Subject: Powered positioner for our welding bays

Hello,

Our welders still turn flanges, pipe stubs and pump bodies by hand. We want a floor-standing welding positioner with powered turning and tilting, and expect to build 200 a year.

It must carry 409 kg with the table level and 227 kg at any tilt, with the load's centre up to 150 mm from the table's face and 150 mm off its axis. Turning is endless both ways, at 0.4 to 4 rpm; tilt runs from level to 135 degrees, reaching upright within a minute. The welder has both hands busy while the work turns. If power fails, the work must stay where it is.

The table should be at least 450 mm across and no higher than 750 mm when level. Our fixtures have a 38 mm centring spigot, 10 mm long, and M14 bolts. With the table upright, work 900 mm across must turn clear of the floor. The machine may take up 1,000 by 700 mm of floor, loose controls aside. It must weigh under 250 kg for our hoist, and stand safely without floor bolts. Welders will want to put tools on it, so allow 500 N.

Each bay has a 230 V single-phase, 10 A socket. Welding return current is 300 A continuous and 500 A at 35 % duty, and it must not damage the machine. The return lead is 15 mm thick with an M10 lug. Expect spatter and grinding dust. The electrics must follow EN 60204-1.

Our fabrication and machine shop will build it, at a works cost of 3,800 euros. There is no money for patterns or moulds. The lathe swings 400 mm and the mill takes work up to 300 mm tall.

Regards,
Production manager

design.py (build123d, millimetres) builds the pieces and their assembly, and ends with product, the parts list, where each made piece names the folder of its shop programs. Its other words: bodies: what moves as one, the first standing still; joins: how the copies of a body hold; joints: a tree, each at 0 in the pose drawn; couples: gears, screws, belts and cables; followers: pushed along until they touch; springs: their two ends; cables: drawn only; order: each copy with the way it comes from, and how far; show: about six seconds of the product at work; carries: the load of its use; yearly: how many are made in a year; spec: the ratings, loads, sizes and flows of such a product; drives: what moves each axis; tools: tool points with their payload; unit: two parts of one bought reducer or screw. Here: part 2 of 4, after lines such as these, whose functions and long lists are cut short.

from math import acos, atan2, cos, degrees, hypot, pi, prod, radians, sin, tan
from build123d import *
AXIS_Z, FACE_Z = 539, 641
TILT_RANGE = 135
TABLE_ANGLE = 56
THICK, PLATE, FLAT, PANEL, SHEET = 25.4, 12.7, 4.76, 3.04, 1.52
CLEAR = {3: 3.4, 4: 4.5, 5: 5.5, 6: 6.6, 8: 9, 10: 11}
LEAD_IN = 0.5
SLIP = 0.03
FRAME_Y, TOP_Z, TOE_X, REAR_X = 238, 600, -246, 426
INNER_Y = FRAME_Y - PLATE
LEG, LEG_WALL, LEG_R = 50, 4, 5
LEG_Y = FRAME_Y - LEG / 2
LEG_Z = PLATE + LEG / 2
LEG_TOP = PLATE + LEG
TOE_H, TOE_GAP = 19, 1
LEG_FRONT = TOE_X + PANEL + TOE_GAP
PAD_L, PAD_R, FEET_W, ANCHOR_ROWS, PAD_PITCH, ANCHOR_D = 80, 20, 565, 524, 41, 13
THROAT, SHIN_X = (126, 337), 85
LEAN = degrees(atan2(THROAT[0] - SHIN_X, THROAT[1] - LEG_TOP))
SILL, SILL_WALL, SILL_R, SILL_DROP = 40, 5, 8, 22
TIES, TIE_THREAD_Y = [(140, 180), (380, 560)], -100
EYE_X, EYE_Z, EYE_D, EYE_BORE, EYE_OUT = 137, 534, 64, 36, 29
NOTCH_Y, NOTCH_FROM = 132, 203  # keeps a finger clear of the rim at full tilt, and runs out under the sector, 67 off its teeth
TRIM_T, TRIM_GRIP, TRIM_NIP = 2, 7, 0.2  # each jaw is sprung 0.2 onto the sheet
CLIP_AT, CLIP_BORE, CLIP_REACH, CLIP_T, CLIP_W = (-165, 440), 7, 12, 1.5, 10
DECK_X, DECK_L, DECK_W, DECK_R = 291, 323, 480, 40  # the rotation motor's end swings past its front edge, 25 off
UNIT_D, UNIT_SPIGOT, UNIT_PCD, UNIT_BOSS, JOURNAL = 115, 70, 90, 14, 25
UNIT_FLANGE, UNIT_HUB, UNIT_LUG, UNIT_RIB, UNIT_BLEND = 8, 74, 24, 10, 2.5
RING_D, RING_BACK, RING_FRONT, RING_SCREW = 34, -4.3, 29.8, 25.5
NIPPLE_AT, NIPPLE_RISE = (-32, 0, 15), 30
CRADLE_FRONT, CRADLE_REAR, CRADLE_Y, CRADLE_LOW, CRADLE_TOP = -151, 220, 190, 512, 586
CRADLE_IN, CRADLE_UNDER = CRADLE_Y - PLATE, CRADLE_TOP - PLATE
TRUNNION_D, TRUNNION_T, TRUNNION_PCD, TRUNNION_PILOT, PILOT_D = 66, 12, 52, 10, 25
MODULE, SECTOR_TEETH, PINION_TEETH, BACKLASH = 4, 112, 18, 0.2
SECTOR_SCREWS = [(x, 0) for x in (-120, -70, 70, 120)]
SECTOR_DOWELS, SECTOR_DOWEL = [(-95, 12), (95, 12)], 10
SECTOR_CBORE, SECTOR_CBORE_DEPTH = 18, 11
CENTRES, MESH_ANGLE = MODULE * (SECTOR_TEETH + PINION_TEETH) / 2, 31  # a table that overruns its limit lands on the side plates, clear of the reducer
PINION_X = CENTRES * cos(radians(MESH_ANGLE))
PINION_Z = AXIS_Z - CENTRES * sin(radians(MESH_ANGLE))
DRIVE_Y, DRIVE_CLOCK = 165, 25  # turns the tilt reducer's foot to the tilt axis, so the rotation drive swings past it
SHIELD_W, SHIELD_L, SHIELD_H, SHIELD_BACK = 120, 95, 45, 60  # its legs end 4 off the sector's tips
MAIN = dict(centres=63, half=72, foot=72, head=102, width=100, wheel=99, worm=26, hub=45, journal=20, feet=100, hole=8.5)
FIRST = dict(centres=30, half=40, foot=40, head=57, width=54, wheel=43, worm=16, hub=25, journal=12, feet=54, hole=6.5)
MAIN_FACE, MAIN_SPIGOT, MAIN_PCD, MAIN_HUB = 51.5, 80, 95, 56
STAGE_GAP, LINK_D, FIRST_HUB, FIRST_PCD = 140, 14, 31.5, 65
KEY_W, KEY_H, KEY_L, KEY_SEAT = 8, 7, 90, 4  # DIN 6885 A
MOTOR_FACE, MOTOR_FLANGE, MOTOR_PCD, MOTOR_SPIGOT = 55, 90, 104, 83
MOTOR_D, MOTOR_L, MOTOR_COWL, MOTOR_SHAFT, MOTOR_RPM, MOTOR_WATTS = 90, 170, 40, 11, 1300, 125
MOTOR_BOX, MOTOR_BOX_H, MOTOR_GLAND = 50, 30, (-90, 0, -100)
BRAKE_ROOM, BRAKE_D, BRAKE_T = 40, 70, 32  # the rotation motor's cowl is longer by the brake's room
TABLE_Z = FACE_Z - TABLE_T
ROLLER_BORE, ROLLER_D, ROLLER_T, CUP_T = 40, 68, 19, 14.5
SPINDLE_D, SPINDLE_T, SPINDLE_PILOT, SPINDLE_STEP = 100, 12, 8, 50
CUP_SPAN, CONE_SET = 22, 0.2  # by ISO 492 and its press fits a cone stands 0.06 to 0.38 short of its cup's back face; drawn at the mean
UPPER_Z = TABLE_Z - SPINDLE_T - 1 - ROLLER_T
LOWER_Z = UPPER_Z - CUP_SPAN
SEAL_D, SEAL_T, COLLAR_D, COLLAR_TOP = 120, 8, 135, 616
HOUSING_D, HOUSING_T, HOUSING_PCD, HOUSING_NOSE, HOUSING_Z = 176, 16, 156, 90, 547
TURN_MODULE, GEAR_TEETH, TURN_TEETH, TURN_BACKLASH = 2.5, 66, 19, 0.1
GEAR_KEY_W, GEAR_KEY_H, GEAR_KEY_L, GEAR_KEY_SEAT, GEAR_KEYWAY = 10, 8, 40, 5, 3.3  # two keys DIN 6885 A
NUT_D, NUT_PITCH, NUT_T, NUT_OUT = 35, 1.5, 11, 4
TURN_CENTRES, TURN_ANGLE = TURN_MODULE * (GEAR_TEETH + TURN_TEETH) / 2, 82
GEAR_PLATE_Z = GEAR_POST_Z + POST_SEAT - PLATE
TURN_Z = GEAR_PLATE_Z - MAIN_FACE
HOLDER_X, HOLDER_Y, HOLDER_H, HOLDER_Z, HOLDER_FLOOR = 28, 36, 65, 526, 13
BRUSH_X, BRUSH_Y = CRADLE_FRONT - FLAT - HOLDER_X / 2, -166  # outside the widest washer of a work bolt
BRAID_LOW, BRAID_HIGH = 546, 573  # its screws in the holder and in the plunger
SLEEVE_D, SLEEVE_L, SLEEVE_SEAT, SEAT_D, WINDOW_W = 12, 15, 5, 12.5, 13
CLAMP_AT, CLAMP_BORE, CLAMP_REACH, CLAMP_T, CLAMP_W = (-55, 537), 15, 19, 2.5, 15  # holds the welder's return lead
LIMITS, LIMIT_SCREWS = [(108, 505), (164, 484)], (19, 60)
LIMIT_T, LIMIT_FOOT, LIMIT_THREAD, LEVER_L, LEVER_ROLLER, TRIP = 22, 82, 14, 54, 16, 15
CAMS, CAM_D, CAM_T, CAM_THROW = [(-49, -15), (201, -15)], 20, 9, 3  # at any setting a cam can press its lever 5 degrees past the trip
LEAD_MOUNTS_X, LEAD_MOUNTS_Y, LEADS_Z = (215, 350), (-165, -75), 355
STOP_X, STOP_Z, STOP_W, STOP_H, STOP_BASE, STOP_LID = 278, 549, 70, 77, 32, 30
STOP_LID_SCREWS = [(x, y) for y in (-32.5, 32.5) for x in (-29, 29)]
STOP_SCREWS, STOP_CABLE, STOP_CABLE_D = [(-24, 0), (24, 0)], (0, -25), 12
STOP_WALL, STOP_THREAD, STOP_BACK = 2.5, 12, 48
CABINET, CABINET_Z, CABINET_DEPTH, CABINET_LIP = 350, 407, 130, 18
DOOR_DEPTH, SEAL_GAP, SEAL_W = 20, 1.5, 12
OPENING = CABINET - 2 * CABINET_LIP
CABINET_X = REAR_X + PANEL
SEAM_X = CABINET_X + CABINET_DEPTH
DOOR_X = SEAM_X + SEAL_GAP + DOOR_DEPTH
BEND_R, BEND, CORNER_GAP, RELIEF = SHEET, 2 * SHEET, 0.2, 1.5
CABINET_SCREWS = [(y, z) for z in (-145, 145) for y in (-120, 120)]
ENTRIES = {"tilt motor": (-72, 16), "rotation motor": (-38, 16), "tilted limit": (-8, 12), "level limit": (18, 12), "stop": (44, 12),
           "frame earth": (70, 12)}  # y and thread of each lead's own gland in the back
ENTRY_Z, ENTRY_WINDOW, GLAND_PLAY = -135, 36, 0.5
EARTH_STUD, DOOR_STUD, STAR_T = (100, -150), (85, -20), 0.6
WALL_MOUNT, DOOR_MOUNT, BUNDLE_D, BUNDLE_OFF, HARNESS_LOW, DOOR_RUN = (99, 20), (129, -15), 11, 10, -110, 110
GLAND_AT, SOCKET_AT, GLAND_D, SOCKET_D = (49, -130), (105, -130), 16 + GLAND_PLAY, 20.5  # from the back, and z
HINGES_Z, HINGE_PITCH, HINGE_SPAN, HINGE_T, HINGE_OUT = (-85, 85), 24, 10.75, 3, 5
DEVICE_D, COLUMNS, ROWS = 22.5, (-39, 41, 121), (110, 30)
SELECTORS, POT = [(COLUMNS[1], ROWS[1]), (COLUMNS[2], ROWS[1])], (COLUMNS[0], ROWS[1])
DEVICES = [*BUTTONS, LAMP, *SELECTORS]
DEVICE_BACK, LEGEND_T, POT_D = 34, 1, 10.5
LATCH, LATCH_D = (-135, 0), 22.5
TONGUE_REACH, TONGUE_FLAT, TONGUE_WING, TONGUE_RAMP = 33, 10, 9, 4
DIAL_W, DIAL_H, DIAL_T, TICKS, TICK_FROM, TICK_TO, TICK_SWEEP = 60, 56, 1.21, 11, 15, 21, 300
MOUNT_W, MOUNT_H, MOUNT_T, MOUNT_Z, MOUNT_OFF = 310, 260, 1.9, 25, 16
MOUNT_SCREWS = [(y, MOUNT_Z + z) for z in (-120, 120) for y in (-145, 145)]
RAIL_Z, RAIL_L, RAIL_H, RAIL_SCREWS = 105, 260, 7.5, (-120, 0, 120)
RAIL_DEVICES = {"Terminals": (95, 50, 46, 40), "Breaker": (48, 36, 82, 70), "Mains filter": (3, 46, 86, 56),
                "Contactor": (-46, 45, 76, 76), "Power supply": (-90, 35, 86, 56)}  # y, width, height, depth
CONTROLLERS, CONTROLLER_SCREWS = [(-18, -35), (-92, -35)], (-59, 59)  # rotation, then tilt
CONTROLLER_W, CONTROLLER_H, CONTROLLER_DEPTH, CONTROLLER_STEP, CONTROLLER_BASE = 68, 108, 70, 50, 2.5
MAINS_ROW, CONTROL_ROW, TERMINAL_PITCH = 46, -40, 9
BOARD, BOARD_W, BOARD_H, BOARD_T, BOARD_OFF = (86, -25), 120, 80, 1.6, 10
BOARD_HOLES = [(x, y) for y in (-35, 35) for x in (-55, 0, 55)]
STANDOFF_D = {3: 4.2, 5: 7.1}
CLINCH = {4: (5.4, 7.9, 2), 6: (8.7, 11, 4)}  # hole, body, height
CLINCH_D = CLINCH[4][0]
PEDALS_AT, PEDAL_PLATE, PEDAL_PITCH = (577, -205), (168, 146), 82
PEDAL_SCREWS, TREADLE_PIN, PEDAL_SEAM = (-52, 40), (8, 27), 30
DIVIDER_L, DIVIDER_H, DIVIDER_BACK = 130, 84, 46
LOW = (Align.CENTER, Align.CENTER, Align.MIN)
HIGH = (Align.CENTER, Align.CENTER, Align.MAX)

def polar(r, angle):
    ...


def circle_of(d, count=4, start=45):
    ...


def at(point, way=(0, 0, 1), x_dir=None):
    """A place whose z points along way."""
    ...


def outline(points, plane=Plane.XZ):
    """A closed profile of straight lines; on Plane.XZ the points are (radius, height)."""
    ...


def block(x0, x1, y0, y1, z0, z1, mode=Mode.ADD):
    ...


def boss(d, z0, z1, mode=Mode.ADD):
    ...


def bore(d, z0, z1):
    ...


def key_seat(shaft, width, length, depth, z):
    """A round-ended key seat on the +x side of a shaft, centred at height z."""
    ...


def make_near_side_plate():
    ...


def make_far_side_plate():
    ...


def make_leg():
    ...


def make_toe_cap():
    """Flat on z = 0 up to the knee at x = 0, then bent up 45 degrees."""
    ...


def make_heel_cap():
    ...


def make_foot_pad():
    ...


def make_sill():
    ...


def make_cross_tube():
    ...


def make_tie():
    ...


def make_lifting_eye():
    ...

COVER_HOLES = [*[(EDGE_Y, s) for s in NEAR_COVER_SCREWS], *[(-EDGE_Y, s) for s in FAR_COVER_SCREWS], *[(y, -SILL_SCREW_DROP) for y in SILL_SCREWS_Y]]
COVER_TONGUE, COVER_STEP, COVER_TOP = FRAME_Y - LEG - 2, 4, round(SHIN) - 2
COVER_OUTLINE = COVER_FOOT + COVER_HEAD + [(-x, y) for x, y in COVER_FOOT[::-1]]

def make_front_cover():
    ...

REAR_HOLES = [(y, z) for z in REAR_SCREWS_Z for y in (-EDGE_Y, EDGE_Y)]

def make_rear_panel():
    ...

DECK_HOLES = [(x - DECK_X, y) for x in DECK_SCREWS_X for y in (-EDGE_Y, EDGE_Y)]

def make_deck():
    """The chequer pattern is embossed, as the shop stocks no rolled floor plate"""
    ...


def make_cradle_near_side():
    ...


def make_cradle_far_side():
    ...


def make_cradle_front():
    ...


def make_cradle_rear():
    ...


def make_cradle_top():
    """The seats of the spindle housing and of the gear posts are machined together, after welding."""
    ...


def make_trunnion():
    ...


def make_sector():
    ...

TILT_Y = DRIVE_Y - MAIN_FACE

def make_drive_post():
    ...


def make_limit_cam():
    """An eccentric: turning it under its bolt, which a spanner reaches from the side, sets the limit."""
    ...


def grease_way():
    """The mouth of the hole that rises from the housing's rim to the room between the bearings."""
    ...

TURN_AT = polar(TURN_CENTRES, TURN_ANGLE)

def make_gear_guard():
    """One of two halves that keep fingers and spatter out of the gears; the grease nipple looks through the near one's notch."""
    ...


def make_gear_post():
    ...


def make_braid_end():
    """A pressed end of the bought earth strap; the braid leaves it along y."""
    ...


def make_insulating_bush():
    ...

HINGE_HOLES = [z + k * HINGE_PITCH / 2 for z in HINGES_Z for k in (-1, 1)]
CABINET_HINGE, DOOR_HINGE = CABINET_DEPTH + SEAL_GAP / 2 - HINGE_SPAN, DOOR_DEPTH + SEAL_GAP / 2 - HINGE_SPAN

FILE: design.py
BACK_HOLES = [*[(p, CLEAR[6]) for p in CABINET_SCREWS], *[(p, STANDOFF_D[5]) for p in MOUNT_SCREWS], (EARTH_STUD, 5),
              *[((y, ENTRY_Z), d + GLAND_PLAY) for y, d in ENTRIES.values()]]
WALL_HOLES = [(GLAND_AT, GLAND_D), (SOCKET_AT, SOCKET_D), *[((CABINET_HINGE, z), CLINCH_D) for z in HINGE_HOLES]]
DOOR_HOLES = [((-y, z), d) for (y, z), d in [*[(p, DEVICE_D) for p in DEVICES], (POT, POT_D), (LATCH, LATCH_D), (DOOR_STUD, 5)]]


def channel(depth, opening):
    """The section of a channel on z = 0, as wide as the cabinet, with its lips an opening apart."""
    with BuildSketch(Plane.XZ) as sketch:
        with Locations((0, depth / 2)):
            RectangleRounded(CABINET, depth, BEND)
            RectangleRounded(CABINET - 2 * SHEET, depth - 2 * SHEET, BEND_R, mode=Mode.SUBTRACT)
        with Locations((0, depth)):
            Rectangle(opening, 2 * BEND, mode=Mode.SUBTRACT)
    return sketch.sketch


def make_cabinet():
    """Back and sides, with a lip on each side."""
    with BuildPart() as part:
        extrude(channel(CABINET_DEPTH, OPENING), CABINET / 2 - SHEET, both=True)
        for place, d in BACK_HOLES:
            with Locations(place):
                bore(d, 0, SHEET)
        for (depth, z), d in WALL_HOLES:
            with Locations(at((CABINET / 2, z, depth), (1, 0, 0))):
                bore(d, 0, -SHEET)
    return part.part


END_LIP, END_ROOT = OPENING / 2 - CORNER_GAP, CABINET_DEPTH - BEND


def end_outline():
    """Top or bottom of the cabinet in (width, depth), notched for its lip."""
    with BuildSketch() as sketch:
        RectangleRounded(CABINET, CABINET_DEPTH, BEND, align=(Align.CENTER, Align.MIN))
        with Locations((0, END_ROOT - RELIEF)):
            Rectangle(2 * (END_LIP + RELIEF), 2 * BEND, align=(Align.CENTER, Align.MIN), mode=Mode.SUBTRACT)
            Rectangle(2 * END_LIP, RELIEF, align=(Align.CENTER, Align.MIN))
    return sketch.sketch


def make_cabinet_end():
    with BuildPart() as part:
        extrude(end_outline(), SHEET)
        with BuildSketch(Plane.YZ):
            with Locations((END_ROOT, BEND)):
                Circle(BEND)
                Circle(BEND_R, mode=Mode.SUBTRACT)
                Rectangle(BEND, BEND, align=(Align.MIN, Align.MAX), mode=Mode.INTERSECT)
            with Locations((CABINET_DEPTH, BEND)):
                Rectangle(SHEET, CABINET_LIP - BEND, align=(Align.MAX, Align.MIN))
        extrude(amount=END_LIP, both=True)
    return part.part


DOOR_EAR = CABINET / 2 - SHEET - CORNER_GAP


def make_door():
    """A pan whose walls reach into the corners above their bends."""
    half = CABINET / 2
    with BuildPart() as part:
        extrude(channel(DOOR_DEPTH + BEND, 2 * CABINET), half - BEND, both=True)
        for x in (-1, 1):
            block(x * half, x * (half - SHEET), -DOOR_EAR, DOOR_EAR, BEND + RELIEF, DOOR_DEPTH)
        add(part.part.rotate(Axis.Z, 90))
        for place, d in DOOR_HOLES:
            with Locations(place):
                bore(d, 0, SHEET)
        with Locations(*[at((-half, z, DOOR_HINGE), (-1, 0, 0)) for z in HINGE_HOLES]):
            bore(CLINCH_D, 0, -SHEET)
    return part.part


def make_door_seal():
    """A hollow sponge strip round the inside of the door, squeezed 3 on the cabinet's lips; drawn solid"""
    with BuildPart() as part:
        with BuildSketch():
            Rectangle(OPENING + 2 * SEAL_W, OPENING + 2 * SEAL_W)
            Rectangle(OPENING, OPENING, mode=Mode.SUBTRACT)
        extrude(amount=SEAL_GAP + DOOR_DEPTH - SHEET)
    return part.part


MOUNT_THREADS = [(y, RAIL_Z) for y in RAIL_SCREWS] + [(y, z + up) for y, z in CONTROLLERS for up in CONTROLLER_SCREWS]
BOARD_POSTS = [(BOARD[0] + y, BOARD[1] + z) for y, z in BOARD_HOLES]


def make_mounting_plate():
    with BuildPart() as part:
        with BuildSketch():
            with Locations((0, MOUNT_Z)):
                RectangleRounded(MOUNT_W, MOUNT_H, 3)
        extrude(amount=MOUNT_T)
        for places, d in ((MOUNT_SCREWS, CLEAR[5]), (MOUNT_THREADS, CLINCH_D), (BOARD_POSTS, STANDOFF_D[3])):
            with Locations(*places):
                bore(d, 0, MOUNT_T)
    return part.part


def make_relay_board():
    with BuildPart() as part:
        with BuildSketch():
            Rectangle(BOARD_W, BOARD_H)
            with Locations(*BOARD_HOLES):
                Circle(1.6, mode=Mode.SUBTRACT)
        extrude(amount=BOARD_T)
    return part.part


TICK_ANGLES = [90 - TICK_SWEEP / 2 + k * TICK_SWEEP / (TICKS - 1) for k in range(TICKS)]


def make_speed_dial():
    with BuildPart() as part:
        with BuildSketch():
            RectangleRounded(DIAL_W, DIAL_H, 2)
            Circle(POT_D / 2, mode=Mode.SUBTRACT)
        extrude(amount=DIAL_T)
        with Locations(*[Location((*polar((TICK_FROM + TICK_TO) / 2, a), DIAL_T), a) for a in TICK_ANGLES]):
            Box(TICK_TO - TICK_FROM, 0.3, 0.3, align=HIGH, mode=Mode.SUBTRACT)
    return part.part


PEDAL_HOLES = [(side * PEDAL_PITCH / 2, y) for side in (-1, 1) for y in PEDAL_SCREWS]
SINK_D = 9.2  # ISO 10642 M4


def make_pedal_plate():
    with BuildPart() as part:
        with BuildSketch():
            RectangleRounded(*PEDAL_PLATE, 2)
        extrude(amount=FLAT)
        with Locations(*[at((x, y, 0), (0, 0, -1)) for x, y in PEDAL_HOLES]):
            CounterSinkHole(CLEAR[4] / 2, SINK_D / 2, counter_sink_angle=90)
    return part.part


def make_pedal_divider():
    with BuildPart() as part:
        with BuildSketch() as sketch:
            Polygon((-DIVIDER_L / 2, 0), (DIVIDER_L / 2, 0), (DIVIDER_L / 2, DIVIDER_BACK), (-DIVIDER_L / 2, DIVIDER_H), align=None)
            fillet(sketch.vertices().sort_by(Axis.Y)[-2:], 4)
        extrude(amount=PANEL)
    return part.part


# ---------------------------------------------------------------- bought: bearings and drives

def make_flange_unit():
    """The cast housing of a UCFC205; z = 0 lies on the side plate."""
    spigot, rim = (UNIT_SPIGOT - SLIP) / 2, UNIT_D / 2
    with BuildPart() as part:
        boss(UNIT_D + 10, 0, UNIT_FLANGE)
        with BuildSketch(Plane.XY.offset(UNIT_FLANGE)) as lugs:
            Circle(UNIT_HUB / 2)
            with PolarLocations(0, 2, 45, 180):
                SlotCenterToCenter(UNIT_PCD, UNIT_LUG)
            fillet([v for v in lugs.vertices() if hypot(v.X, v.Y) < UNIT_HUB / 2 + 1], 2 * UNIT_BLEND)
        extrude(amount=UNIT_BOSS - UNIT_FLANGE)
        fillet(part.faces().sort_by(Axis.Z)[-1].edges() + part.faces().filter_by(Plane.XY).sort_by(Axis.Z)[1].inner_wires()[0].edges(), UNIT_BLEND)
        with Locations(at((0, 0, UNIT_FLANGE - 2), (-1, 0, 0))):
            boss(UNIT_RIB, UNIT_SPIGOT / 2 - 5, rim)  # the rib under the grease nipple
        revolve(outline([(0, 0), (rim, 0), (rim, UNIT_FLANGE - 2), (rim - 0.2, UNIT_FLANGE + 4), (rim - 2, UNIT_BOSS + 1), (0, UNIT_BOSS + 1)]),
                Axis.Z, mode=Mode.INTERSECT)
        with BuildSketch(Plane.XZ) as hub:
            Polygon((26, -6), (spigot - 0.5, -6), (spigot, -5.5), (spigot, UNIT_FLANGE), (33, 21), (24, 21), (24, 17.5), (26, 17.5), align=None)
            fillet(hub.vertices().group_by(Axis.Y)[-1].sort_by(Axis.X)[-1], 2 * UNIT_BLEND)
        revolve(axis=Axis.Z)
        with Locations(*circle_of(UNIT_PCD)):
            bore(12, 0, UNIT_BOSS)
        with Locations(nipple_place()):
            boss(11, -5, 3)
            bore(6, 3, -3)
        bore(52, -6, 17.5)
    return part.part


def nipple_place():
    x, z = polar(1, 180 - NIPPLE_RISE)
    return at(NIPPLE_AT, (x, 0, z))


def make_unit_outer_ring():
    with BuildPart() as part:
        revolve(outline([(RING_D / 2 + 0.05, 2.5), (26, 2.5), (26, 17.5), (22, 17.5), (21, 19), (RING_D / 2 + 0.05, 19)]), Axis.Z)
    return part.part


def make_unit_inner_ring():
    with BuildPart() as part:
        boss(RING_D, RING_BACK, RING_FRONT)
        bore(JOURNAL, RING_BACK, RING_FRONT)
        chamfer(part.edges().filter_by(GeomType.CIRCLE), LEAD_IN)
        with Locations(at((0, RING_D / 2, RING_SCREW), (0, 1, 0))):
            bore(6, 0, -RING_D / 2)
    return part.part


def make_grease_nipple():
    with BuildPart() as part:
        revolve(outline([(0, -5), (3, -5), (3, 3), (2, 5), (2, 6.5), (3.2, 8), (3.2, 9), (2, 11), (0, 11)]), Axis.Z)
        with BuildSketch():
            RegularPolygon(3.5, 6, major_radius=False)
        extrude(amount=3)
    return part.part


def make_roller_cup():
    """32008X; z = 0 is the cup's back face."""
    with BuildPart() as part:
        revolve(outline([(28.5, 0), (ROLLER_D / 2 - 1, 0), (ROLLER_D / 2, 1), (ROLLER_D / 2, CUP_T), (32, CUP_T)]), Axis.Z)
    return part.part


def make_roller_cone():
    r = ROLLER_BORE / 2
    with BuildPart() as part:
        revolve(outline([(r, CONE_SET + 0.5), (r + 0.5, CONE_SET), (23, CONE_SET), (28.55, 0.5), (31.95, CUP_T), (26.5, 17), (26.5, ROLLER_T),
                         (r + 1, ROLLER_T), (r, ROLLER_T - 1)]), Axis.Z)
    return part.part


def make_locknut():
    with BuildPart() as part:
        revolve(outline([(NUT_D / 2, 0), (24, 0), (26, 2), (26, 9), (22, NUT_T), (NUT_D / 2, NUT_T)]), Axis.Z)
        with PolarLocations(26, 4):
            Box(4, 5, 2 * NUT_T, mode=Mode.SUBTRACT)
    return part.part


def make_spindle_seal():
    r, outer = SPINDLE_D / 2, SEAL_D / 2
    with BuildPart() as part:
        revolve(outline([(outer, 0), (outer, SEAL_T), (r + 1, SEAL_T), (r, 3), (r + 1, 1.5), (r + 3, 3), (r + 3, 6), (outer - 2, 6), (outer - 2, 0)]), Axis.Z)
    return part.part


def worm_case_features(centres, half, foot, head, width, wheel, worm, hub, journal, feet, hole):
    """A finned die-cast worm case between two ribbed side frames."""
    side, frame, rim, post = width / 2, width / 5, width / 18, half / 2.2
    for way in (-1, 1):
        block(-head, foot, -half, half, way * (side - frame), way * side)
        block(rim - head, foot - rim, rim - half, half - rim, way * (side - rim), way * side, Mode.SUBTRACT)
        for k in range(1, 5):
            x = rim - head + k * (head - centres / 2) / 5
            block(x - 1, x + 1, -half, half, way * (side - frame), way * (side - 0.5))
        for x0, x1 in ((-head, -head + post / 2), (foot - post / 2, foot)):
            for y in (-1, 1):
                block(x0, x1, y * half, y * (half - post - 4), way * (side - frame), way * side)
        with Locations(*[at((x, y * feet / 2, way * (side - hole / 2)), (1, 0, 0), (0, 0, way)) for x in (-head, foot) for y in (-1, 1)]):
            Cylinder(hole / 2, post, mode=Mode.SUBTRACT)
            Box(hole, hole, post, align=(Align.MIN, Align.CENTER, Align.CENTER), mode=Mode.SUBTRACT)
    for k in range(-2, 3):
        block(2 - head, foot - 2, 2 - half, half - 2, k * width / 9 - 1, k * width / 9 + 1)
    boss(2 * foot - 6, -side, side)
    with Locations(at((-centres, 0, 0), (0, 1, 0))):
        boss(2 * worm + 8, -half, half)


def worm_case_hollow(centres, half, width, wheel, worm, hub, journal, **_):
    bore(wheel + 4, -width / 4, width / 4)
    bore(hub + 0.1, -width, width)
    with Locations(at((-centres, 0, 0), (0, 1, 0))):
        bore(worm + 4, -half / 2, half / 2)
        bore(journal + 0.1, -STAGE_GAP, half - 6)


def worm_wheel_features(bore_d, length, width, wheel, hub, **_):
    boss(hub, -length, length)
    boss(hub + 8, 0.05 - width / 4, width / 4 - 0.05)
    boss(wheel, -width / 7, width / 7)
    bore(bore_d, -length, length)


def make_main_case():
    neck = STAGE_GAP - FIRST["width"] / 2
    with BuildPart() as part:
        worm_case_features(**MAIN)
        boss(MAIN_PCD + 15, -MAIN_FACE, MAIN_FACE)
        boss(MAIN_SPIGOT - SLIP, -MAIN_FACE - 3, MAIN_FACE + 3)
        with Locations(at((-MAIN["centres"], 0, 0), (0, -1, 0))):
            boss(76, MAIN["half"], MAIN["half"] + 8)
            boss(52, MAIN["half"], neck)
            boss(76, neck - 8, neck)
            bore(40, neck - 6, neck)
            with Locations(*circle_of(FIRST_PCD)):
                boss(10, neck - 14, neck - 8)
        worm_case_hollow(**MAIN)
        with Locations(*[at((x, y, way * MAIN_FACE), (0, 0, way)) for way in (-1, 1) for x, y in circle_of(MAIN_PCD)]):
            bore(8, 0, -14)
    return part.part


def make_main_wheel():
    with BuildPart() as part:
        worm_wheel_features(JOURNAL, MAIN_HUB, **MAIN)
        block(0, JOURNAL / 2 + 3.3, -KEY_W / 2, KEY_W / 2, -MAIN_HUB, MAIN_HUB, Mode.SUBTRACT)
    return part.part


def make_main_worm():
    """Along z, with the shank that the first stage's wheel drives."""
    with BuildPart() as part:
        boss(MAIN["journal"], 6.1 - MAIN["half"], STAGE_GAP - FIRST_HUB)
        boss(MAIN["worm"], 0.05 - MAIN["half"] / 2, MAIN["half"] / 2 - 0.05)
        boss(LINK_D, 0, STAGE_GAP + FIRST_HUB)
        boss(20, STAGE_GAP + FIRST_HUB, STAGE_GAP + FIRST_HUB + 2)
    return part.part


def make_first_case():
    with BuildPart() as part:
        worm_case_features(**FIRST)
        with BuildSketch(Plane.XZ.offset(MOTOR_FACE)):
            with Locations((-FIRST["centres"], 0)):
                RectangleRounded(MOTOR_FLANGE, MOTOR_FLANGE, 6)
        extrude(amount=-9)
        with Locations(at((-FIRST["centres"], -MOTOR_FACE, 0), (0, -1, 0), (1, 0, 0))):
            boss(48, -9, FIRST["half"] - MOTOR_FACE)
            bore(MOTOR_SPIGOT, 0, -3.5)
            bore(18.1, 0, -31)
            with Locations(*circle_of(MOTOR_PCD)):
                bore(6, 0, -9)
        worm_case_hollow(**FIRST)
    return part.part


def make_first_cover():
    with BuildPart() as part:
        with BuildSketch():
            Circle(28)
            with PolarLocations(FIRST_PCD / 2, 4):
                SlotOverall(12.5, 11.5)
                Rectangle(8, 11.5, align=(Align.MAX, Align.CENTER))
                Circle(2.5, mode=Mode.SUBTRACT)
            Circle(23.5, mode=Mode.SUBTRACT)
        extrude(amount=3)
    return part.part


def make_first_seal():
    with BuildPart() as part:
        boss(47, 0, 2.5)
        bore(FIRST["hub"] - 0.7, 0, 2.5)
    return part.part


def make_first_wheel():
    with BuildPart() as part:
        worm_wheel_features(LINK_D, FIRST_HUB, **FIRST)
    return part.part


def make_first_worm():
    """z = 0 is the motor's face."""
    middle, half = MOTOR_FACE, FIRST["half"]
    with BuildPart() as part:
        boss(18, 4, 30.9)
        boss(FIRST["journal"], 30, middle + half - 6.1)
        boss(FIRST["worm"], middle - half / 2 + 0.05, middle + half / 2 - 0.05)
        bore(MOTOR_SHAFT, 4, 25)
        block(0, MOTOR_SHAFT / 2 + 1.8, -2, 2, 4, 25, Mode.SUBTRACT)
    return part.part


def make_motor_case(brake_room=0):
    """Square flange, stator, fan cowl with its grille, and the terminal box with its gland; a brake sits between stator and fan."""
    r, spigot, cowl, end = MOTOR_D / 2, MOTOR_SPIGOT / 2 - 0.02, MOTOR_COWL - MOTOR_L, -MOTOR_L - brake_room
    side = Plane((0, 0, MOTOR_GLAND[2]), z_dir=(-1, 0, 0))
    with BuildPart() as part:
        revolve(outline([(0, 3), (spigot - 0.5, 3), (spigot, 2.5), (spigot, 0), (r - 1, 0), (r - 1, cowl), (r, cowl),
                         (r, 6 + end), (r - 6, end), (0, end)]), Axis.Z)
        with BuildSketch():
            RectangleRounded(MOTOR_FLANGE, MOTOR_FLANGE, 6)
            with Locations(*circle_of(MOTOR_PCD)):
                Circle(CLEAR[6] / 2, mode=Mode.SUBTRACT)
        extrude(amount=-8)
        with BuildSketch(side):
            RectangleRounded(MOTOR_BOX, MOTOR_BOX, 5)
        extrude(amount=r + MOTOR_BOX_H)
        with Locations(side):
            boss(17, 0, -MOTOR_GLAND[0])
        bore(48, -20, cowl + 10)
        bore(12.1, 3, cowl - 3)
        bore(MOTOR_D - 3, cowl - 3, 6 + end)
        if brake_room:
            boss(BRAKE_D, cowl - 3, cowl - 3 - BRAKE_T)
            bore(14, cowl - 3, cowl - 3 - BRAKE_T)
        with BuildSketch(Plane.XY.offset(end)):
            with PolarLocations(24, 12):
                SlotOverall(22, 4)
        extrude(amount=6, mode=Mode.SUBTRACT)
    return part.part


def make_armature(brake_room=0):
    """Shaft, cage rotor and fan."""
    cowl = MOTOR_COWL - MOTOR_L
    with BuildPart() as part:
        boss(MOTOR_SHAFT - 0.01, 0, 23)
        boss(12, 0, 12 - MOTOR_L - brake_room)
        boss(20, -20.1, cowl + 10.1)
        boss(47, -35, cowl + 25)
        with PolarLocations(0, 3, 0, 180):
            with Locations((0, 0, 12 - MOTOR_L - brake_room)):
                Box(MOTOR_D - 14, 2, 18, align=LOW)
        extrude(key_seat(MOTOR_SHAFT, 4, 16, 2.5, 13), 4, mode=Mode.SUBTRACT)
    return part.part


def make_key(width, height, length):
    with BuildPart() as part:
        extrude(key_seat(0, width, length, 0, 0), height)
    return part.part


# ---------------------------------------------------------------- bought: switches and cabinet fittings

def make_limit_switch():
    """The lever turns about z; the body hangs toward +y."""
    with BuildPart() as part:
        block(-14, 14, 12, 70, 0, LIMIT_T)
        block(-11, 11, -11, 12, 0, LIMIT_T)
        fillet(part.edges().filter_by(Axis.Z), 1)
        with Locations(at((0, 70, LIMIT_T / 2), (0, 1, 0))):
            boss(13, 0, LIMIT_FOOT - 70)
        bore(6.1, 6, LIMIT_T)
        bore(10.1, 6, 10)
        with Locations(*[(0, y) for y in LIMIT_SCREWS]):
            bore(4, 0, LIMIT_THREAD)
    return part.part


def make_limit_lever():
    arm = LIMIT_T + 0.5
    with BuildPart() as part:
        boss(6, 6.05, arm)
        boss(10, 6.05, 9.95)
        with BuildSketch(Plane.XY.offset(arm)):
            SlotCenterPoint((LEVER_L / 2, 0), (LEVER_L, 0), 10)
        extrude(amount=3)
        with Locations((LEVER_L, 0)):
            boss(LEVER_ROLLER, arm + 3, arm + 10)
    return part.part


def stop_shell(height):
    with BuildPart() as part:
        with BuildSketch():
            RectangleRounded(STOP_W, STOP_H, 4)
        extrude(amount=height)
        with BuildSketch(Plane.XY.offset(STOP_WALL)):
            RectangleRounded(STOP_W - 2 * STOP_WALL, STOP_H - 2 * STOP_WALL, 2)
            with Locations(*[(x * 1.1, y * 1.08) for x, y in STOP_LID_SCREWS]):
                RectangleRounded(17, 17, 4, mode=Mode.SUBTRACT)
        extrude(amount=height, mode=Mode.SUBTRACT)
    return part.part


def make_stop_box():
    shell = stop_shell(STOP_BASE)
    with BuildPart() as part:
        add(shell)
        with Locations(*STOP_LID_SCREWS):
            bore(4, STOP_BASE - STOP_THREAD, STOP_BASE)
        with Locations(*STOP_SCREWS):
            bore(CLEAR[4], 0, STOP_WALL)
        with Locations(STOP_CABLE):
            bore(STOP_CABLE_D, 0, STOP_WALL)
    return part.part


def make_stop_lid():
    """z = 0 is its outer face."""
    shell = stop_shell(STOP_LID)
    with BuildPart() as part:
        add(shell)
        fillet(part.edges().group_by(Axis.Z)[0], 2)
        bore(DEVICE_D, 0, STOP_WALL)
        with Locations(*STOP_LID_SCREWS):
            bore(CLEAR[4], 0, STOP_LID)
            bore(8.5, 0, 4)
    return part.part


def device_barrel(terminals=(-5, 5)):
    """The M22 barrel and contact block behind a panel device's bezel."""
    boss(22, 0, -14)
    boss(20, 0, 6 - DEVICE_BACK)
    for x in terminals:
        block(x - 0.5, x + 0.5, -3, 3, 0, -DEVICE_BACK)


def make_stop_button():
    with BuildPart() as part:
        boss(22, 0, -14)
        block(-5, 5, -10, 10, -14, -STOP_BACK)  # contact block with shrouded screw terminals
        boss(29, 0, 7)
        boss(20, 7, 14)
        boss(40, 14, 25)
        fillet(part.edges().group_by(Axis.Z)[-1], 5)
    return part.part


def make_push_button():
    with BuildPart() as part:
        device_barrel()
        boss(29, 0, 11)
        chamfer(part.edges().group_by(Axis.Z)[-1], 1)
        bore(23, 9, 11)
        boss(22, 9, 12)
    return part.part


def make_pilot_lamp():
    with BuildPart() as part:
        device_barrel()
        boss(29, 0, 4)
        boss(26, 4, 13)
        fillet(part.edges().group_by(Axis.Z)[-1], 4)
    return part.part


def make_selector():
    with BuildPart() as part:
        device_barrel((-5, 0, 5))
        boss(29, 0, 10)
        chamfer(part.edges().group_by(Axis.Z)[-1], 1)
        with BuildSketch(Plane.XY.offset(10)):
            SlotOverall(25, 7, rotation=60)
        extrude(amount=10)
    return part.part


def make_ring_nut(thread, across):
    with BuildPart() as part:
        with BuildSketch():
            RegularPolygon(across / 2, 6, major_radius=False)
            Circle(thread / 2, mode=Mode.SUBTRACT)
        extrude(amount=5)
    return part.part


def make_legend_plate():
    with BuildPart() as part:
        with BuildSketch():
            Circle(15)
            Rectangle(30, 30, align=(Align.CENTER, Align.MIN))
            Circle(DEVICE_D / 2, mode=Mode.SUBTRACT)
        extrude(amount=LEGEND_T)
        block(-15, 15, 16, 30, LEGEND_T, 3)
        block(-13, 13, 18, 28, 2, 3, Mode.SUBTRACT)
    return part.part


def make_potentiometer():
    with BuildPart() as part:
        boss(28, 0, -18)
        boss(10, 0, 9)
        boss(6, 9, 20)
        for x in (-6, 0, 6):
            block(x - 1, x + 1, -20, -13, -12, -13)
    return part.part


def make_speed_knob():
    with BuildPart() as part:
        revolve(outline([(10, 0), (13, 0), (13, 3), (11.5, 6), (10, 18), (9, 19), (0, 19), (0, 16), (3, 16), (3, 7), (8, 7), (10, 5)]), Axis.Z)
        block(-0.4, 0.4, 2, 10, 18.5, 19, Mode.SUBTRACT)
    return part.part


LATCH_CAM = DOOR_DEPTH + SEAL_GAP + SHEET


def make_latch_body():
    with BuildPart() as part:
        boss(29, 0, 5)
        chamfer(part.edges().group_by(Axis.Z)[-1], 1.5)
        boss(22, 0, 0.2 - LATCH_CAM)
        bore(12.1, 5, -LATCH_CAM)
    return part.part


def make_latch_handle():
    with BuildPart() as part:
        with BuildSketch(Plane.XY.offset(14)):
            SlotOverall(52, 8, rotation=90)
        extrude(amount=9)
        fillet(part.edges().group_by(Axis.Z)[-1], 2)
        boss(15, 5.05, 24)
        block(-0.8, 0.8, -3.5, 3.5, 18, 24, Mode.SUBTRACT)  # keyhole
        boss(12, 6, -LATCH_CAM)
        block(-4, 4, -4, 4, -LATCH_CAM, -LATCH_CAM - 2.8)
        bore(4, -LATCH_CAM - 2.8, 8 - LATCH_CAM)
    return part.part


def make_latch_cam():
    """Its wings fall away from the cabinet's lip, so a turn draws the door onto its seal."""
    flat, tip = TONGUE_FLAT / 2, TONGUE_FLAT / 2 + TONGUE_WING
    top = [(-tip, 3 - TONGUE_RAMP), (-flat, 3), (flat, 3), (tip, 3 - TONGUE_RAMP)]
    with BuildPart() as part:
        with BuildSketch():
            Circle(9)
            Rectangle(TONGUE_REACH, TONGUE_FLAT, align=(Align.MAX, Align.CENTER))
            Rectangle(8.1, 8.1, mode=Mode.SUBTRACT)
        extrude(amount=3)
        extrude(outline(top + [(y, z - 3) for y, z in top[::-1]], Plane.YZ.offset(-TONGUE_REACH)), 18, dir=(1, 0, 0))
    return part.part


def make_hinge_leaf(knuckles):
    """The pin lies along z; the leaf reaches toward +x, with its back at y = -HINGE_OUT."""
    with BuildPart() as part:
        block(4.3, 17, -HINGE_OUT, HINGE_T - HINGE_OUT, -20, 20)
        for z0, z1 in knuckles:
            boss(8, z0, z1)
            block(0, 5, -3.5, HINGE_T - HINGE_OUT, z0, z1)
        if len(knuckles) > 1:
            boss(4, -20, 20)
        else:
            bore(4.1, -20, 20)
        with Locations(*[at((HINGE_SPAN, 0, k * HINGE_PITCH / 2), (0, -1, 0)) for k in (-1, 1)]):
            bore(CLEAR[4], 0, HINGE_OUT)
    return part.part


def make_rail():
    half = [(12.5, 1), (12.5, RAIL_H), (17.5, RAIL_H), (17.5, RAIL_H - 1), (13.5, RAIL_H - 1), (13.5, 0)]
    with BuildPart() as part:
        extrude(outline(half + [(-y, z) for y, z in half[::-1]], Plane.YZ), RAIL_L / 2, both=True)
        with Locations(*[(x, 0) for x in RAIL_SCREWS]):
            bore(CLEAR[4], 0, 1)
    return part.part


def make_rail_device(name):
    """A stepped case that clips on the rail at z = 0, with a row of terminals on each shoulder."""
    _, width, height, depth = RAIL_DEVICES[name]
    shoulder, poles = depth - 14, round(width / (6 if name == "Terminals" else 14))
    with BuildPart() as part:
        block(-width / 2, width / 2, -height / 2, height / 2, 0, shoulder)
        block(-width / 2, width / 2, -height / 4, height / 4, shoulder, depth)
        for y in (-1, 1):
            block(-width / 2, width / 2, y * 17.5, y * 19.5, 0, -3)
            block(-width / 2, width / 2, y * 16.9, y * 19.5, -1, -3)
        with Locations((0, 0, shoulder)):
            with GridLocations(width / poles, height * 0.75, poles, 2):
                bore(4.5, 0, -3)
        if name in ("Breaker", "Contactor"):
            block(4 - width / 2, width / 2 - 4, -3, 5, depth, depth + 5)
    return part.part


def make_speed_controller():
    """A closed inverter on its finned base: mains terminals on the upper step, control terminals on the lower, motor terminals underneath."""
    w, h = CONTROLLER_W / 2, CONTROLLER_H / 2
    with BuildPart() as part:
        block(-w, w, -h - 10, h + 10, 0, CONTROLLER_BASE)
        block(-w, w, -h, h, 0, CONTROLLER_STEP)
        block(-w, w, CONTROL_ROW + 14, MAINS_ROW - 8, 0, CONTROLLER_DEPTH)
        with Locations((0, 0, CONTROLLER_BASE)):
            with GridLocations(8, 0, 8, 1):
                Box(5, CONTROLLER_H, 12, align=LOW, mode=Mode.SUBTRACT)
        with Locations((0, MAINS_ROW, CONTROLLER_STEP), (0, CONTROL_ROW, CONTROLLER_STEP)):
            with GridLocations(TERMINAL_PITCH, 0, 7, 1):
                bore(4.5, 0, -3)
        block(-20, 20, 14, 30, CONTROLLER_DEPTH - 1, CONTROLLER_DEPTH, Mode.SUBTRACT)  # display
        with Locations((0, -6, CONTROLLER_DEPTH - 1)):
            with GridLocations(16, 14, 3, 2):
                bore(9, 0, 1)  # keys
        with Locations(*[(0, y) for y in CONTROLLER_SCREWS]):
            bore(CLEAR[4], 0, CONTROLLER_BASE)
    return part.part

def make_edge_trim():
    """Pushed onto the front cover's top edge, where the welder's return lead lies at full tilt; notched at its two corners."""
    with BuildPart() as part:
        for x0, x1, y0, y1 in ((TRIM_T - INNER_Y, NOTCH_Y + TRIM_GRIP, NOTCH_FROM - TRIM_GRIP, NOTCH_FROM + TRIM_T),
                               (NOTCH_Y - TRIM_T, NOTCH_Y + TRIM_GRIP, NOTCH_FROM, COVER_TOP),
                               (NOTCH_Y - TRIM_T, INNER_Y - TRIM_T, COVER_TOP - TRIM_GRIP, COVER_TOP + TRIM_T)):
            block(x0, x1, y0, y1, -TRIM_T, SHEET + TRIM_T)
        fillet(part.edges().filter_by(Axis.Z, reverse=True), TRIM_T / 2)
        extrude(outline(COVER_OUTLINE, Plane.XY.offset(TRIM_NIP)), SHEET - 2 * TRIM_NIP, mode=Mode.SUBTRACT)
    return part.part


def make_lead_bush():
    """Lines the hole through the side plate and the stop box."""
    with BuildPart() as part:
        boss(STOP_CABLE_D, 0, PLATE + STOP_WALL)
        boss(STOP_CABLE_D + 3, 0, -1.5)
        bore(STOP_CABLE_D - 3, -1.5, PLATE + STOP_WALL)
    return part.part


def make_cable_clip(cable_d, reach, t, width, screw):
    """z = 0 lies on the panel; the cable runs along y."""
    with BuildPart() as part:
        block(-width / 2, reach, -width / 2, width / 2, 0, t)
        with Locations(at((reach, 0, cable_d / 2 + t), (0, 1, 0))):
            boss(cable_d + 2 * t - 0.2, -width / 2, width / 2)
            bore(cable_d, -width / 2, width / 2)
        bore(CLEAR[screw], 0, t)
    return part.part


def make_cable_tie():
    """Drawn tight on its mount; z = 0 sticks to the wall, and the wires run along y."""
    with BuildPart() as part:
        Box(19, 19, BUNDLE_OFF - BUNDLE_D / 2 - 0.5, align=LOW)
        with Locations(at((0, 0, BUNDLE_OFF), (0, 1, 0))):
            boss(BUNDLE_D + 2, -2, 2)
            bore(BUNDLE_D, -2, 2)
        block(-2.5, 2.5, -2.5, 2.5, BUNDLE_OFF + BUNDLE_D / 2 + 0.5, BUNDLE_OFF + BUNDLE_D / 2 + 4)
    return part.part


MAINS_PLUG_L, MAINS_PLUG_T = 55, 30


def make_mains_plug():
    """Pins toward -z, cord toward +z."""
    with BuildPart() as part:
        with BuildSketch():
            RectangleRounded(36, MAINS_PLUG_T, 8)
        extrude(amount=28)
        with Locations((0, 0, 28)):
            Cone(13, 6, MAINS_PLUG_L - 28, align=LOW)
        with Locations(*[Location((*polar(8, a), 0), a) for a in (30, 150, 270)]):
            Box(6.3, 1.6, 17, align=HIGH)
    return part.part


GLANDS = {12: (6.5, 15, 16.8, 22), 16: (9, 19, 21.2, 25)}  # bore, across flats, cap, height


def make_gland(d):
    hole, across, cap, high = GLANDS[d]
    neck = d / 2 - 0.4
    with BuildPart() as part:
        revolve(outline([(hole / 2, -8), (d / 2, -8), (d / 2, 3.5), (neck, 3.5), (neck, 5.5), (cap / 2, 5.5), (cap / 2, high - 6), (cap / 2 - 0.6, high - 5),
                         (neck, high), (hole / 2, high)]), Axis.Z)
        with BuildSketch():
            RegularPolygon(across / 2, 6, major_radius=False)
            Circle(hole / 2, mode=Mode.SUBTRACT)
        extrude(amount=3.5)
    return part.part


def make_pedal_socket():
    with BuildPart() as part:
        boss(28, 0, 3)
        boss(20, -10, 14)
        bore(15, 5, 14)
        block(6, 8.5, -1, 1, 5, 14, Mode.SUBTRACT)
    return part.part


PLUG_END = 62


def make_pedal_plug():
    with BuildPart() as part:
        revolve(outline([(0, 5), (7.45, 5), (7.45, 14), (10, 14), (10, 5), (12.5, 5), (12.5, 24), (10, 24), (10, 32), (12, 32), (12, 44),
                         (10, 44), (10, 54), (6, PLUG_END), (0, PLUG_END)]), Axis.Z)
    return part.part


def hood_section(y, half, top, drop):
    """One arch of a pedal's hood."""
    right = [(half, top - drop), (half - 5, top - 2), (half - 12, top), (0, top + 0.5)]
    under = [(half - 2.5, top - drop), (half - 6.5, top - 4), (half - 12.5, top - 2.5), (0, top - 2)]
    mirrored = lambda points: points + [(-x, z) for x, z in points[-2::-1]]
    return outline(mirrored(right) + mirrored(under)[::-1], Plane.XZ.offset(-y))


PEDAL_GLAND = (0, 72, 20)


def make_pedal():
    """Sole, switch housing and hood; the toe comes in from -y."""
    with BuildPart() as part:
        with BuildSketch() as sole:
            Rectangle(58, 128)
            fillet(sole.vertices().group_by(Axis.Y)[0], 14)
        extrude(amount=7)
        chamfer(part.edges().group_by(Axis.Z)[-1], 2)
        extrude(outline([(14, 0), (64, 0), (64, 61), (14, 75)], Plane.YZ), 25, both=True)
        loft([hood_section(64, 29, 64, 12), hood_section(14, 32, 78, 13), hood_section(-56, 38, 92, 7)], ruled=True)
        for x in (-1, 1):
            block(x * 28, x * 24, 0, 20, 0, 35)
            with Locations((x * 11, -38)):
                boss(9, 0, 17)
            block(x * 24.5, x * 26, 20, 65, PEDAL_SEAM, PEDAL_SEAM + 1, Mode.SUBTRACT)
            with Locations(at((x * 28, *TREADLE_PIN), (x, 0, 0))):
                Cone(4, 3, 2, align=LOW)  # head of the treadle's pin
        block(-25, 25, 63.5, 65, PEDAL_SEAM, PEDAL_SEAM + 1, Mode.SUBTRACT)
        with Locations(at((0, *TREADLE_PIN), (1, 0, 0))):
            bore(4.1, -27, 27)
        with Locations(at((0, 64, PEDAL_GLAND[2]), (0, 1, 0))):
            boss(13, 0, PEDAL_GLAND[1] - 64)
        with Locations(*[(0, y) for y in PEDAL_SCREWS]):
            bore(4, 0, 9)
    return part.part


def make_treadle():
    """It turns about x and reaches toward -y."""
    with BuildPart() as part:
        with BuildSketch(Plane.XY.offset(1)) as plate:
            Polygon((-23.9, 0), (-23.9, -12), (-29, -20), (-29, -74), (29, -74), (29, -20), (23.9, -12), (23.9, 0), align=None)
            fillet(plate.vertices().group_by(Axis.Y)[0], 10)
            with Locations((0, -77)):
                Circle(6, mode=Mode.SUBTRACT)
        extrude(amount=4)
        with Locations(*[(0, -22 - 6 * k, 5) for k in range(8)]):
            Box(50, 2.5, 1, align=LOW)
        with Locations(at((0, 0, 0), (1, 0, 0))):
            boss(10, -23.9, 23.9)
            boss(4, -26.9, 26.9)
    return part.part


# ---------------------------------------------------------------- bought: fasteners

def shank(d, length):
    tip = min(0.12 * d, 0.6)
    return [(0, -length), (d / 2 - tip, -length), (d / 2, tip - length), (d / 2, 0)]


def hex_socket(across, top):
    with BuildSketch(Plane.XY.offset(top)) as sketch:
        RegularPolygon(across / 2, 6, major_radius=False)
    return sketch.sketch


def make_cap_screw(d, length):
    head, key = {4: (7, 3), 5: (8.5, 4), 6: (10, 5), 8: (13, 6), 10: (16, 8)}[d]
    with BuildPart() as part:
        revolve(outline(shank(d, length) + [(head / 2, 0), (head / 2, 0.9 * d), (head / 2 - 0.09 * d, d), (0, d)]), Axis.Z)
        extrude(hex_socket(key, d), -0.55 * d, mode=Mode.SUBTRACT)
    return part.part


def make_pan_screw(d, length):
    head, high = {3: (5.6, 2.4), 4: (8, 3.1), 5: (9.5, 3.7)}[d]
    with BuildPart() as part:
        revolve(outline(shank(d, length) + [(head / 2, 0), (head / 2, 0.45 * high), (0.43 * head, 0.77 * high), (0.3 * head, high), (0, high)]), Axis.Z)
        with Locations(Location((0, 0, high), 0), Location((0, 0, high), 90)):
            Box(0.5 * head, 0.12 * head, 0.55 * high, align=HIGH, mode=Mode.SUBTRACT)
    return part.part


def make_hex_bolt(d, length, across, high):
    with BuildPart() as part:
        revolve(outline(shank(d, length) + [(0, 0)]), Axis.Z)
        extrude(hex_socket(across, 0), high)
    return part.part


def make_sunk_screw(length):
    with BuildPart() as part:
        revolve(outline(shank(4, length)[:3] + [(2, -2.48), (4.48, 0), (0, 0)]), Axis.Z)
        extrude(hex_socket(2.5, 0), -1.8, mode=Mode.SUBTRACT)
    return part.part


def make_set_screw(d, length):
    with BuildPart() as part:
        revolve(outline(shank(d, length) + [(0, 0)]), Axis.Z)
        extrude(hex_socket(d / 2, 0), -0.39 * length, mode=Mode.SUBTRACT)
    return part.part


def make_sleeve(inner, outer, length):
    with BuildPart() as part:
        boss(outer, 0, length)
        bore(inner, 0, length)
    return part.part


def make_nut(d, across, high):
    with BuildPart() as part:
        extrude(hex_socket(across, 0), high)
        bore(d, 0, high)
    return part.part


def make_clinch_nut(d):
    hole, body, high = CLINCH[d]
    with BuildPart() as part:
        boss(body, 0, high)
        boss(hole, -0.9, 0)
        bore(d, -0.9, high)
    return part.part


def make_pin(d, length, ends):
    with BuildPart() as part:
        boss(d, 0, length)
        chamfer(part.edges().filter_by(GeomType.CIRCLE).sort_by(Axis.Z)[-ends:], d / 10)
    return part.part


# ---------------------------------------------------------------- places

X, Y, Z = (1, 0, 0), (0, 1, 0), (0, 0, 1)
FRONT, NEAR, DOWN = (-1, 0, 0), (0, -1, 0), (0, 0, -1)


def upright(y, x=0, z=0):
    """A plate in (x, z) whose underside lies at y and whose top looks to the near side."""
    return at((x, y, z), NEAR, X)


def spots(place, points, z=0, flip=False):
    return [place * Pos(x, y, z) * Rot(180 * flip, 0, 0) for x, y in points]


def tripped_lever(k, tilt):
    """The angle of limit lever k while its cam presses it at that tilt."""
    x, z = polar(hypot(*CAMS[k]), degrees(atan2(*CAMS[k][::-1])) + tilt)
    x, z = x - LIMITS[k][0], z + AXIS_Z - LIMITS[k][1]
    span, touch = hypot(x, z), (CAM_D + LEVER_ROLLER) / 2
    return degrees(atan2(z, x) - acos((LEVER_L ** 2 + span ** 2 - touch ** 2) / (2 * LEVER_L * span)))


NEAR_FACE, FAR_FACE = upright(-FRAME_Y), upright(FRAME_Y)
COVER = at((SHIN_X, 0, LEG_TOP), (*polar(1, 180 - LEAN)[:1], 0, polar(1, 180 - LEAN)[1]), NEAR)
REAR = at((REAR_X, 0, 0), X, Y)
UNITS = [at((0, -FRAME_Y, AXIS_Z), NEAR, X), at((0, FRAME_Y, AXIS_Z), Y, X), at((PINION_X, FRAME_Y, PINION_Z), Y, X)]
RING_PLACES = [UNITS[0], UNITS[1] * Rot(0, 0, 180), UNITS[2] * Rot(0, 0, 180)]
TRUNNIONS = [at((0, -CRADLE_Y, AXIS_Z), NEAR, X), at((0, CRADLE_Y, AXIS_Z), Y, X)]
SECTOR = upright(CRADLE_Y + THICK, 0, AXIS_Z)
SPINDLE = Location((0, 0, TABLE_Z), TABLE_ANGLE)
HOUSING, GEAR_PLATE_AT = Pos(0, 0, HOUSING_Z), Pos(0, 0, GEAR_PLATE_Z)
ROLLERS = [Pos(0, 0, UPPER_Z), at((0, 0, LOWER_Z), DOWN)]
DRIVES = [Pos(*TURN_AT, TURN_Z), at((PINION_X, TILT_Y, PINION_Z), Y, FRONT) * Rot(0, 0, DRIVE_CLOCK)]
PINION = at((PINION_X, TILT_Y, PINION_Z), Y, X) * Rot(0, 0, MESH_ANGLE * (1 + SECTOR_TEETH / PINION_TEETH) + 180 / PINION_TEETH)
TURN_PINION = DRIVES[0] * Rot(0, 0, TURN_ANGLE + 180 + (180 + (TURN_ANGLE - TABLE_ANGLE) * GEAR_TEETH) / TURN_TEETH)
OUTPUTS = [TURN_PINION, PINION]
MAIN_WORMS = [drive * at((-MAIN["centres"], 0, 0), NEAR, X) for drive in DRIVES]
FIRSTS = [drive * Pos(-MAIN["centres"], -STAGE_GAP, 0) * Rot(0, swing, 0) * at((0, 0, 0), NEAR, Z) for drive, swing in zip(DRIVES, (0, 90))]
MOTORS = [first * at((-FIRST["centres"], -MOTOR_FACE, 0), Y, X) * Rot(0, 0, turn) for first, turn in zip(FIRSTS, (90, 0))]
DRIVE_PLATE_AT = upright(DRIVE_Y + PLATE, PINION_X, PINION_Z)
SHIELD = at((PINION_X, DRIVE_Y + PLATE, PINION_Z), Y, X) * Rot(0, 0, MESH_ANGLE + 90) * Pos(0, -SHIELD_BACK)
BRAID_ENDS = [at((BRUSH_X, BRUSH_Y + y, z), Y, X) for y, z in ((SLEEVE_SEAT + SLEEVE_L, BRAID_HIGH), (HOLDER_Y / 2, BRAID_LOW))]
CLAMP = at((CRADLE_FRONT, *CLAMP_AT), FRONT, DOWN)
SWITCHES = [at((x, -INNER_Y, z), Y, X) for x, z in LIMITS]
LEVER_ANGLES = [tripped_lever(0, TILT_RANGE) + TRIP, tripped_lever(1, 0)]
STOP = upright(-FRAME_Y, STOP_X, STOP_Z)
STOP_FACE = STOP * Pos(0, 0, STOP_BASE + STOP_LID)
BACK = at((CABINET_X, 0, CABINET_Z), X, Y)
MOUNT = BACK * Pos(0, 0, MOUNT_OFF + MOUNT_T)
DOOR = at((DOOR_X, 0, CABINET_Z), X, Y)
HINGE_X, HINGE_Y = SEAM_X + SEAL_GAP / 2, CABINET / 2 + HINGE_OUT
HINGE_SCREWS = [at((HINGE_X + side * HINGE_SPAN, CABINET / 2, CABINET_Z + z), Y, X) for side in (-1, 1) for z in HINGE_HOLES]
GLAND, SOCKET = [at((CABINET_X + x, CABINET / 2, CABINET_Z + z), Y, X) for x, z in (GLAND_AT, SOCKET_AT)]
ENTRY_GLANDS = [(at((CABINET_X, y, CABINET_Z + ENTRY_Z), FRONT, Z), d) for y, d in ENTRIES.values()]
BIG_GLANDS, SMALL_GLANDS = [GLAND, *[p for p, d in ENTRY_GLANDS if d == 16]], [p for p, d in ENTRY_GLANDS if d == 12]
CLIP = at((REAR_X, *CLIP_AT), FRONT, Y)
MAINS_PLUG = at((270, CABINET / 2 + 85, MAINS_PLUG_T / 2), X, Y)
PEDAL_BASE = Pos(*PEDALS_AT, 0)
PEDALS = [PEDAL_BASE * Pos(side * PEDAL_PITCH / 2, 0, FLAT) for side in (-1, 1)]
TREADLE_LIFT = 8
FLIP = Rot(180, 0, 0)
FRAME_EARTH = Pos(TIES[1][0], TIE_THREAD_Y, TIES[1][1] + LEG / 2)
TIE_MOUNTS = [at((CABINET_X + WALL_MOUNT[0], CABINET / 2 - SHEET, CABINET_Z + WALL_MOUNT[1]), NEAR, X), DOOR * Pos(*DOOR_MOUNT, -SHEET) * FLIP,
              *[at((x, -INNER_Y, LEADS_Z), Y, Z) for x in LEAD_MOUNTS_X], *[at((REAR_X, y, LEADS_Z), FRONT, Z) for y in LEAD_MOUNTS_Y]]
STUDS = [BACK * Pos(*EARTH_STUD), DOOR * Pos(*DOOR_STUD) * FLIP]

if __name__ == "__main__":
    leg, toe_cap, heel_cap, foot_pad, tie, eye = make_leg(), make_toe_cap(), make_heel_cap(), make_foot_pad(), make_tie(), make_lifting_eye()
    flange_unit, outer_ring, inner_ring, nipple = make_flange_unit(), make_unit_outer_ring(), make_unit_inner_ring(), make_grease_nipple()
    trunnion, post, cam, bush = make_trunnion(), make_drive_post(), make_limit_cam(), make_insulating_bush()
    main_case, main_wheel, main_worm = make_main_case(), make_main_wheel(), make_main_worm()
    first_case, first_cover, first_seal = make_first_case(), make_first_cover(), make_first_seal()
    first_wheel, first_worm = make_first_wheel(), make_first_worm()
    output_key, motor_key, cup, cone = make_key(KEY_W, KEY_H, KEY_L), make_key(4, 4, 16), make_roller_cup(), make_roller_cone()
    limit_switch, limit_lever, pedal, treadle = make_limit_switch(), make_limit_lever(), make_pedal(), make_treadle()
    push_button, selector, legend, ring_nut = make_push_button(), make_selector(), make_legend_plate(), make_ring_nut(22, 27)
    cabinet_end, star_washer = make_cabinet_end(), make_sleeve(5.3, 10, STAR_T)
    fixed_leaf, door_leaf = make_hinge_leaf([(-20, -8), (8, 20)]), make_hinge_leaf([(-7.9, 7.9)])
    cap = {size: make_cap_screw(*size) for size in [(5, 12), (5, 30), (6, 8), (6, 10), (6, 12), (6, 16), (8, 20), (8, 25), (10, 25), (10, 90)]}
    pan_head = {size: make_pan_screw(*size) for size in [(3, 6), (4, 8), (4, 12), (4, 25), (4, 35), (5, 10), (5, 12)]}
    set_screw, sunk_screw, cam_bolt = make_set_screw(6, 6), make_sunk_screw(12), make_hex_bolt(5, 16, 8, 3.5)
    clinch_nut, panel_nut, cable_tie = make_clinch_nut(4), make_clinch_nut(6), make_cable_tie()
    washer, sector_dowel, stud, stud_nut = make_sleeve(10.5, 20, 2), make_pin(SECTOR_DOWEL, 30, 2), make_pin(5, 16, 1), make_nut(5, 8, 4.7)
    plate_standoff, board_standoff = make_sleeve(5, STANDOFF_D[5], MOUNT_OFF), make_sleeve(3, STANDOFF_D[3], BOARD_OFF)
    gear_key, gear_post, guard, controller = make_key(GEAR_KEY_W, GEAR_KEY_H, GEAR_KEY_L), make_gear_post(), make_gear_guard(), make_speed_controller()
    gland, gland_nut = {d: make_gland(d) for d in GLANDS}, {12: make_ring_nut(12, 17), 16: make_ring_nut(16, 22)}
    braid_end, braid_washer = make_braid_end(), make_sleeve(6.4, 12, 1.6)
    side_cover = Pos(0, 0, FIRST["width"] / 2)
    assembly = Compound(children=[
        upright(-INNER_Y) * make_near_side_plate(),  # Near side plate-1
        FAR_FACE * make_far_side_plate(),  # Far side plate-1
        *[Pos(LEG_FRONT, side * LEG_Y, LEG_Z) * leg for side in (-1, 1)],  # Leg
        *[at((TOE_X, side * LEG_Y, PLATE + TOE_H - TOE_GAP), X, Z) * toe_cap for side in (-1, 1)],  # Toe cap
        *[at((REAR_X - PANEL, side * LEG_Y, LEG_Z), X, Y) * heel_cap for side in (-1, 1)],  # Heel cap
        *[Location((x, side * (FRAME_Y - LEG), 0), 90 - 90 * side) * foot_pad for side in (-1, 1) for x in (TOE_X + PAD_L / 2, REAR_X - PAD_L / 2)],  # Foot pad
        COVER * Pos(0, -SILL_DROP, -SILL / 2) * make_sill(),  # Sill-1
        Location((REAR_X - PAD_L / 2, 0, LEG_Z), 90) * make_cross_tube(),  # Cross tube-1
        *[Location((x, 0, z), 90) * tie for x, z in TIES],  # Tie
        FRAME_EARTH * make_sleeve(4.3, 8, STAR_T),  # Frame earth washer-1
        FRAME_EARTH * Pos(0, 0, STAR_T) * pan_head[4, 8],  # Frame earth screw-1
        *[at((EYE_X - side * PLATE / 2, side * (FRAME_Y + EYE_OUT), EYE_Z), (side, 0, 0), (0, side, 0)) * eye for side in (-1, 1)],  # Lifting eye
        COVER * make_front_cover(),  # Front cover-1
        *[p * pan_head[5, 10] for p in spots(COVER, COVER_HOLES, SHEET)],  # Cover screw
        COVER * make_edge_trim(),  # Edge trim-1
        REAR * make_rear_panel(),  # Rear panel-1
        *[p * pan_head[5, 10] for p in spots(REAR, REAR_HOLES, PANEL)],  # Panel screw
        CLIP * make_cable_clip(CLIP_BORE, CLIP_REACH, CLIP_T, CLIP_W, 4),  # Cable clip-1
        CLIP * Pos(0, 0, -PANEL) * make_pin(4, 10, 1),  # Clip stud-1
        CLIP * Pos(0, 0, CLIP_T) * make_nut(4, 7, 3.2),  # Clip nut-1
        *[p * panel_nut for p in spots(BACK, CABINET_SCREWS, -PANEL, True)],  # Panel nut
        Pos(DECK_X, 0, TOP_Z) * make_deck(),  # Deck-1
        *[p * cap[5, 12] for p in spots(Pos(DECK_X, 0, TOP_Z), DECK_HOLES, PANEL)],  # Deck screw
        *[p * flange_unit for p in UNITS],  # Flange unit
        *[p * outer_ring for p in UNITS],  # Unit outer ring
        *[p * inner_ring for p in RING_PLACES],  # Unit inner ring
        *[p * at((0, JOURNAL / 2 + 5.99, RING_SCREW), Y) * set_screw for p in RING_PLACES],  # Ring screw
        *[p * nipple for p in [*[unit * nipple_place() * Pos(0, 0, 3) for unit in UNITS], HOUSING * grease_way() * Pos(0, 0, 0.6)]],  # Grease nipple
        *[p * cap[10, 25] for unit in UNITS for p in spots(unit, circle_of(UNIT_PCD), UNIT_BOSS)],  # Unit screw
        upright(-CRADLE_IN, 0, AXIS_Z) * make_cradle_near_side(),  # Cradle near side-1
        upright(CRADLE_Y, 0, AXIS_Z) * make_cradle_far_side(),  # Cradle far side-1
        at((CRADLE_FRONT, 0, AXIS_Z), X, Y) * make_cradle_front(),  # Cradle front-1
        at((CRADLE_REAR - PLATE, 0, AXIS_Z), X, Y) * make_cradle_rear(),  # Cradle rear-1
        Pos(0, 0, CRADLE_UNDER) * make_cradle_top(),  # Cradle top-1
        *[p * trunnion for p in TRUNNIONS],  # Trunnion
        *[p * cap[8, 25] for place in TRUNNIONS for p in spots(place, circle_of(TRUNNION_PCD), TRUNNION_T)],  # Trunnion screw
        SECTOR * make_sector(),  # Sector-1
        *[p * cap[10, 25] for p in spots(SECTOR, SECTOR_SCREWS, SECTOR_CBORE_DEPTH, True)],  # Sector screw
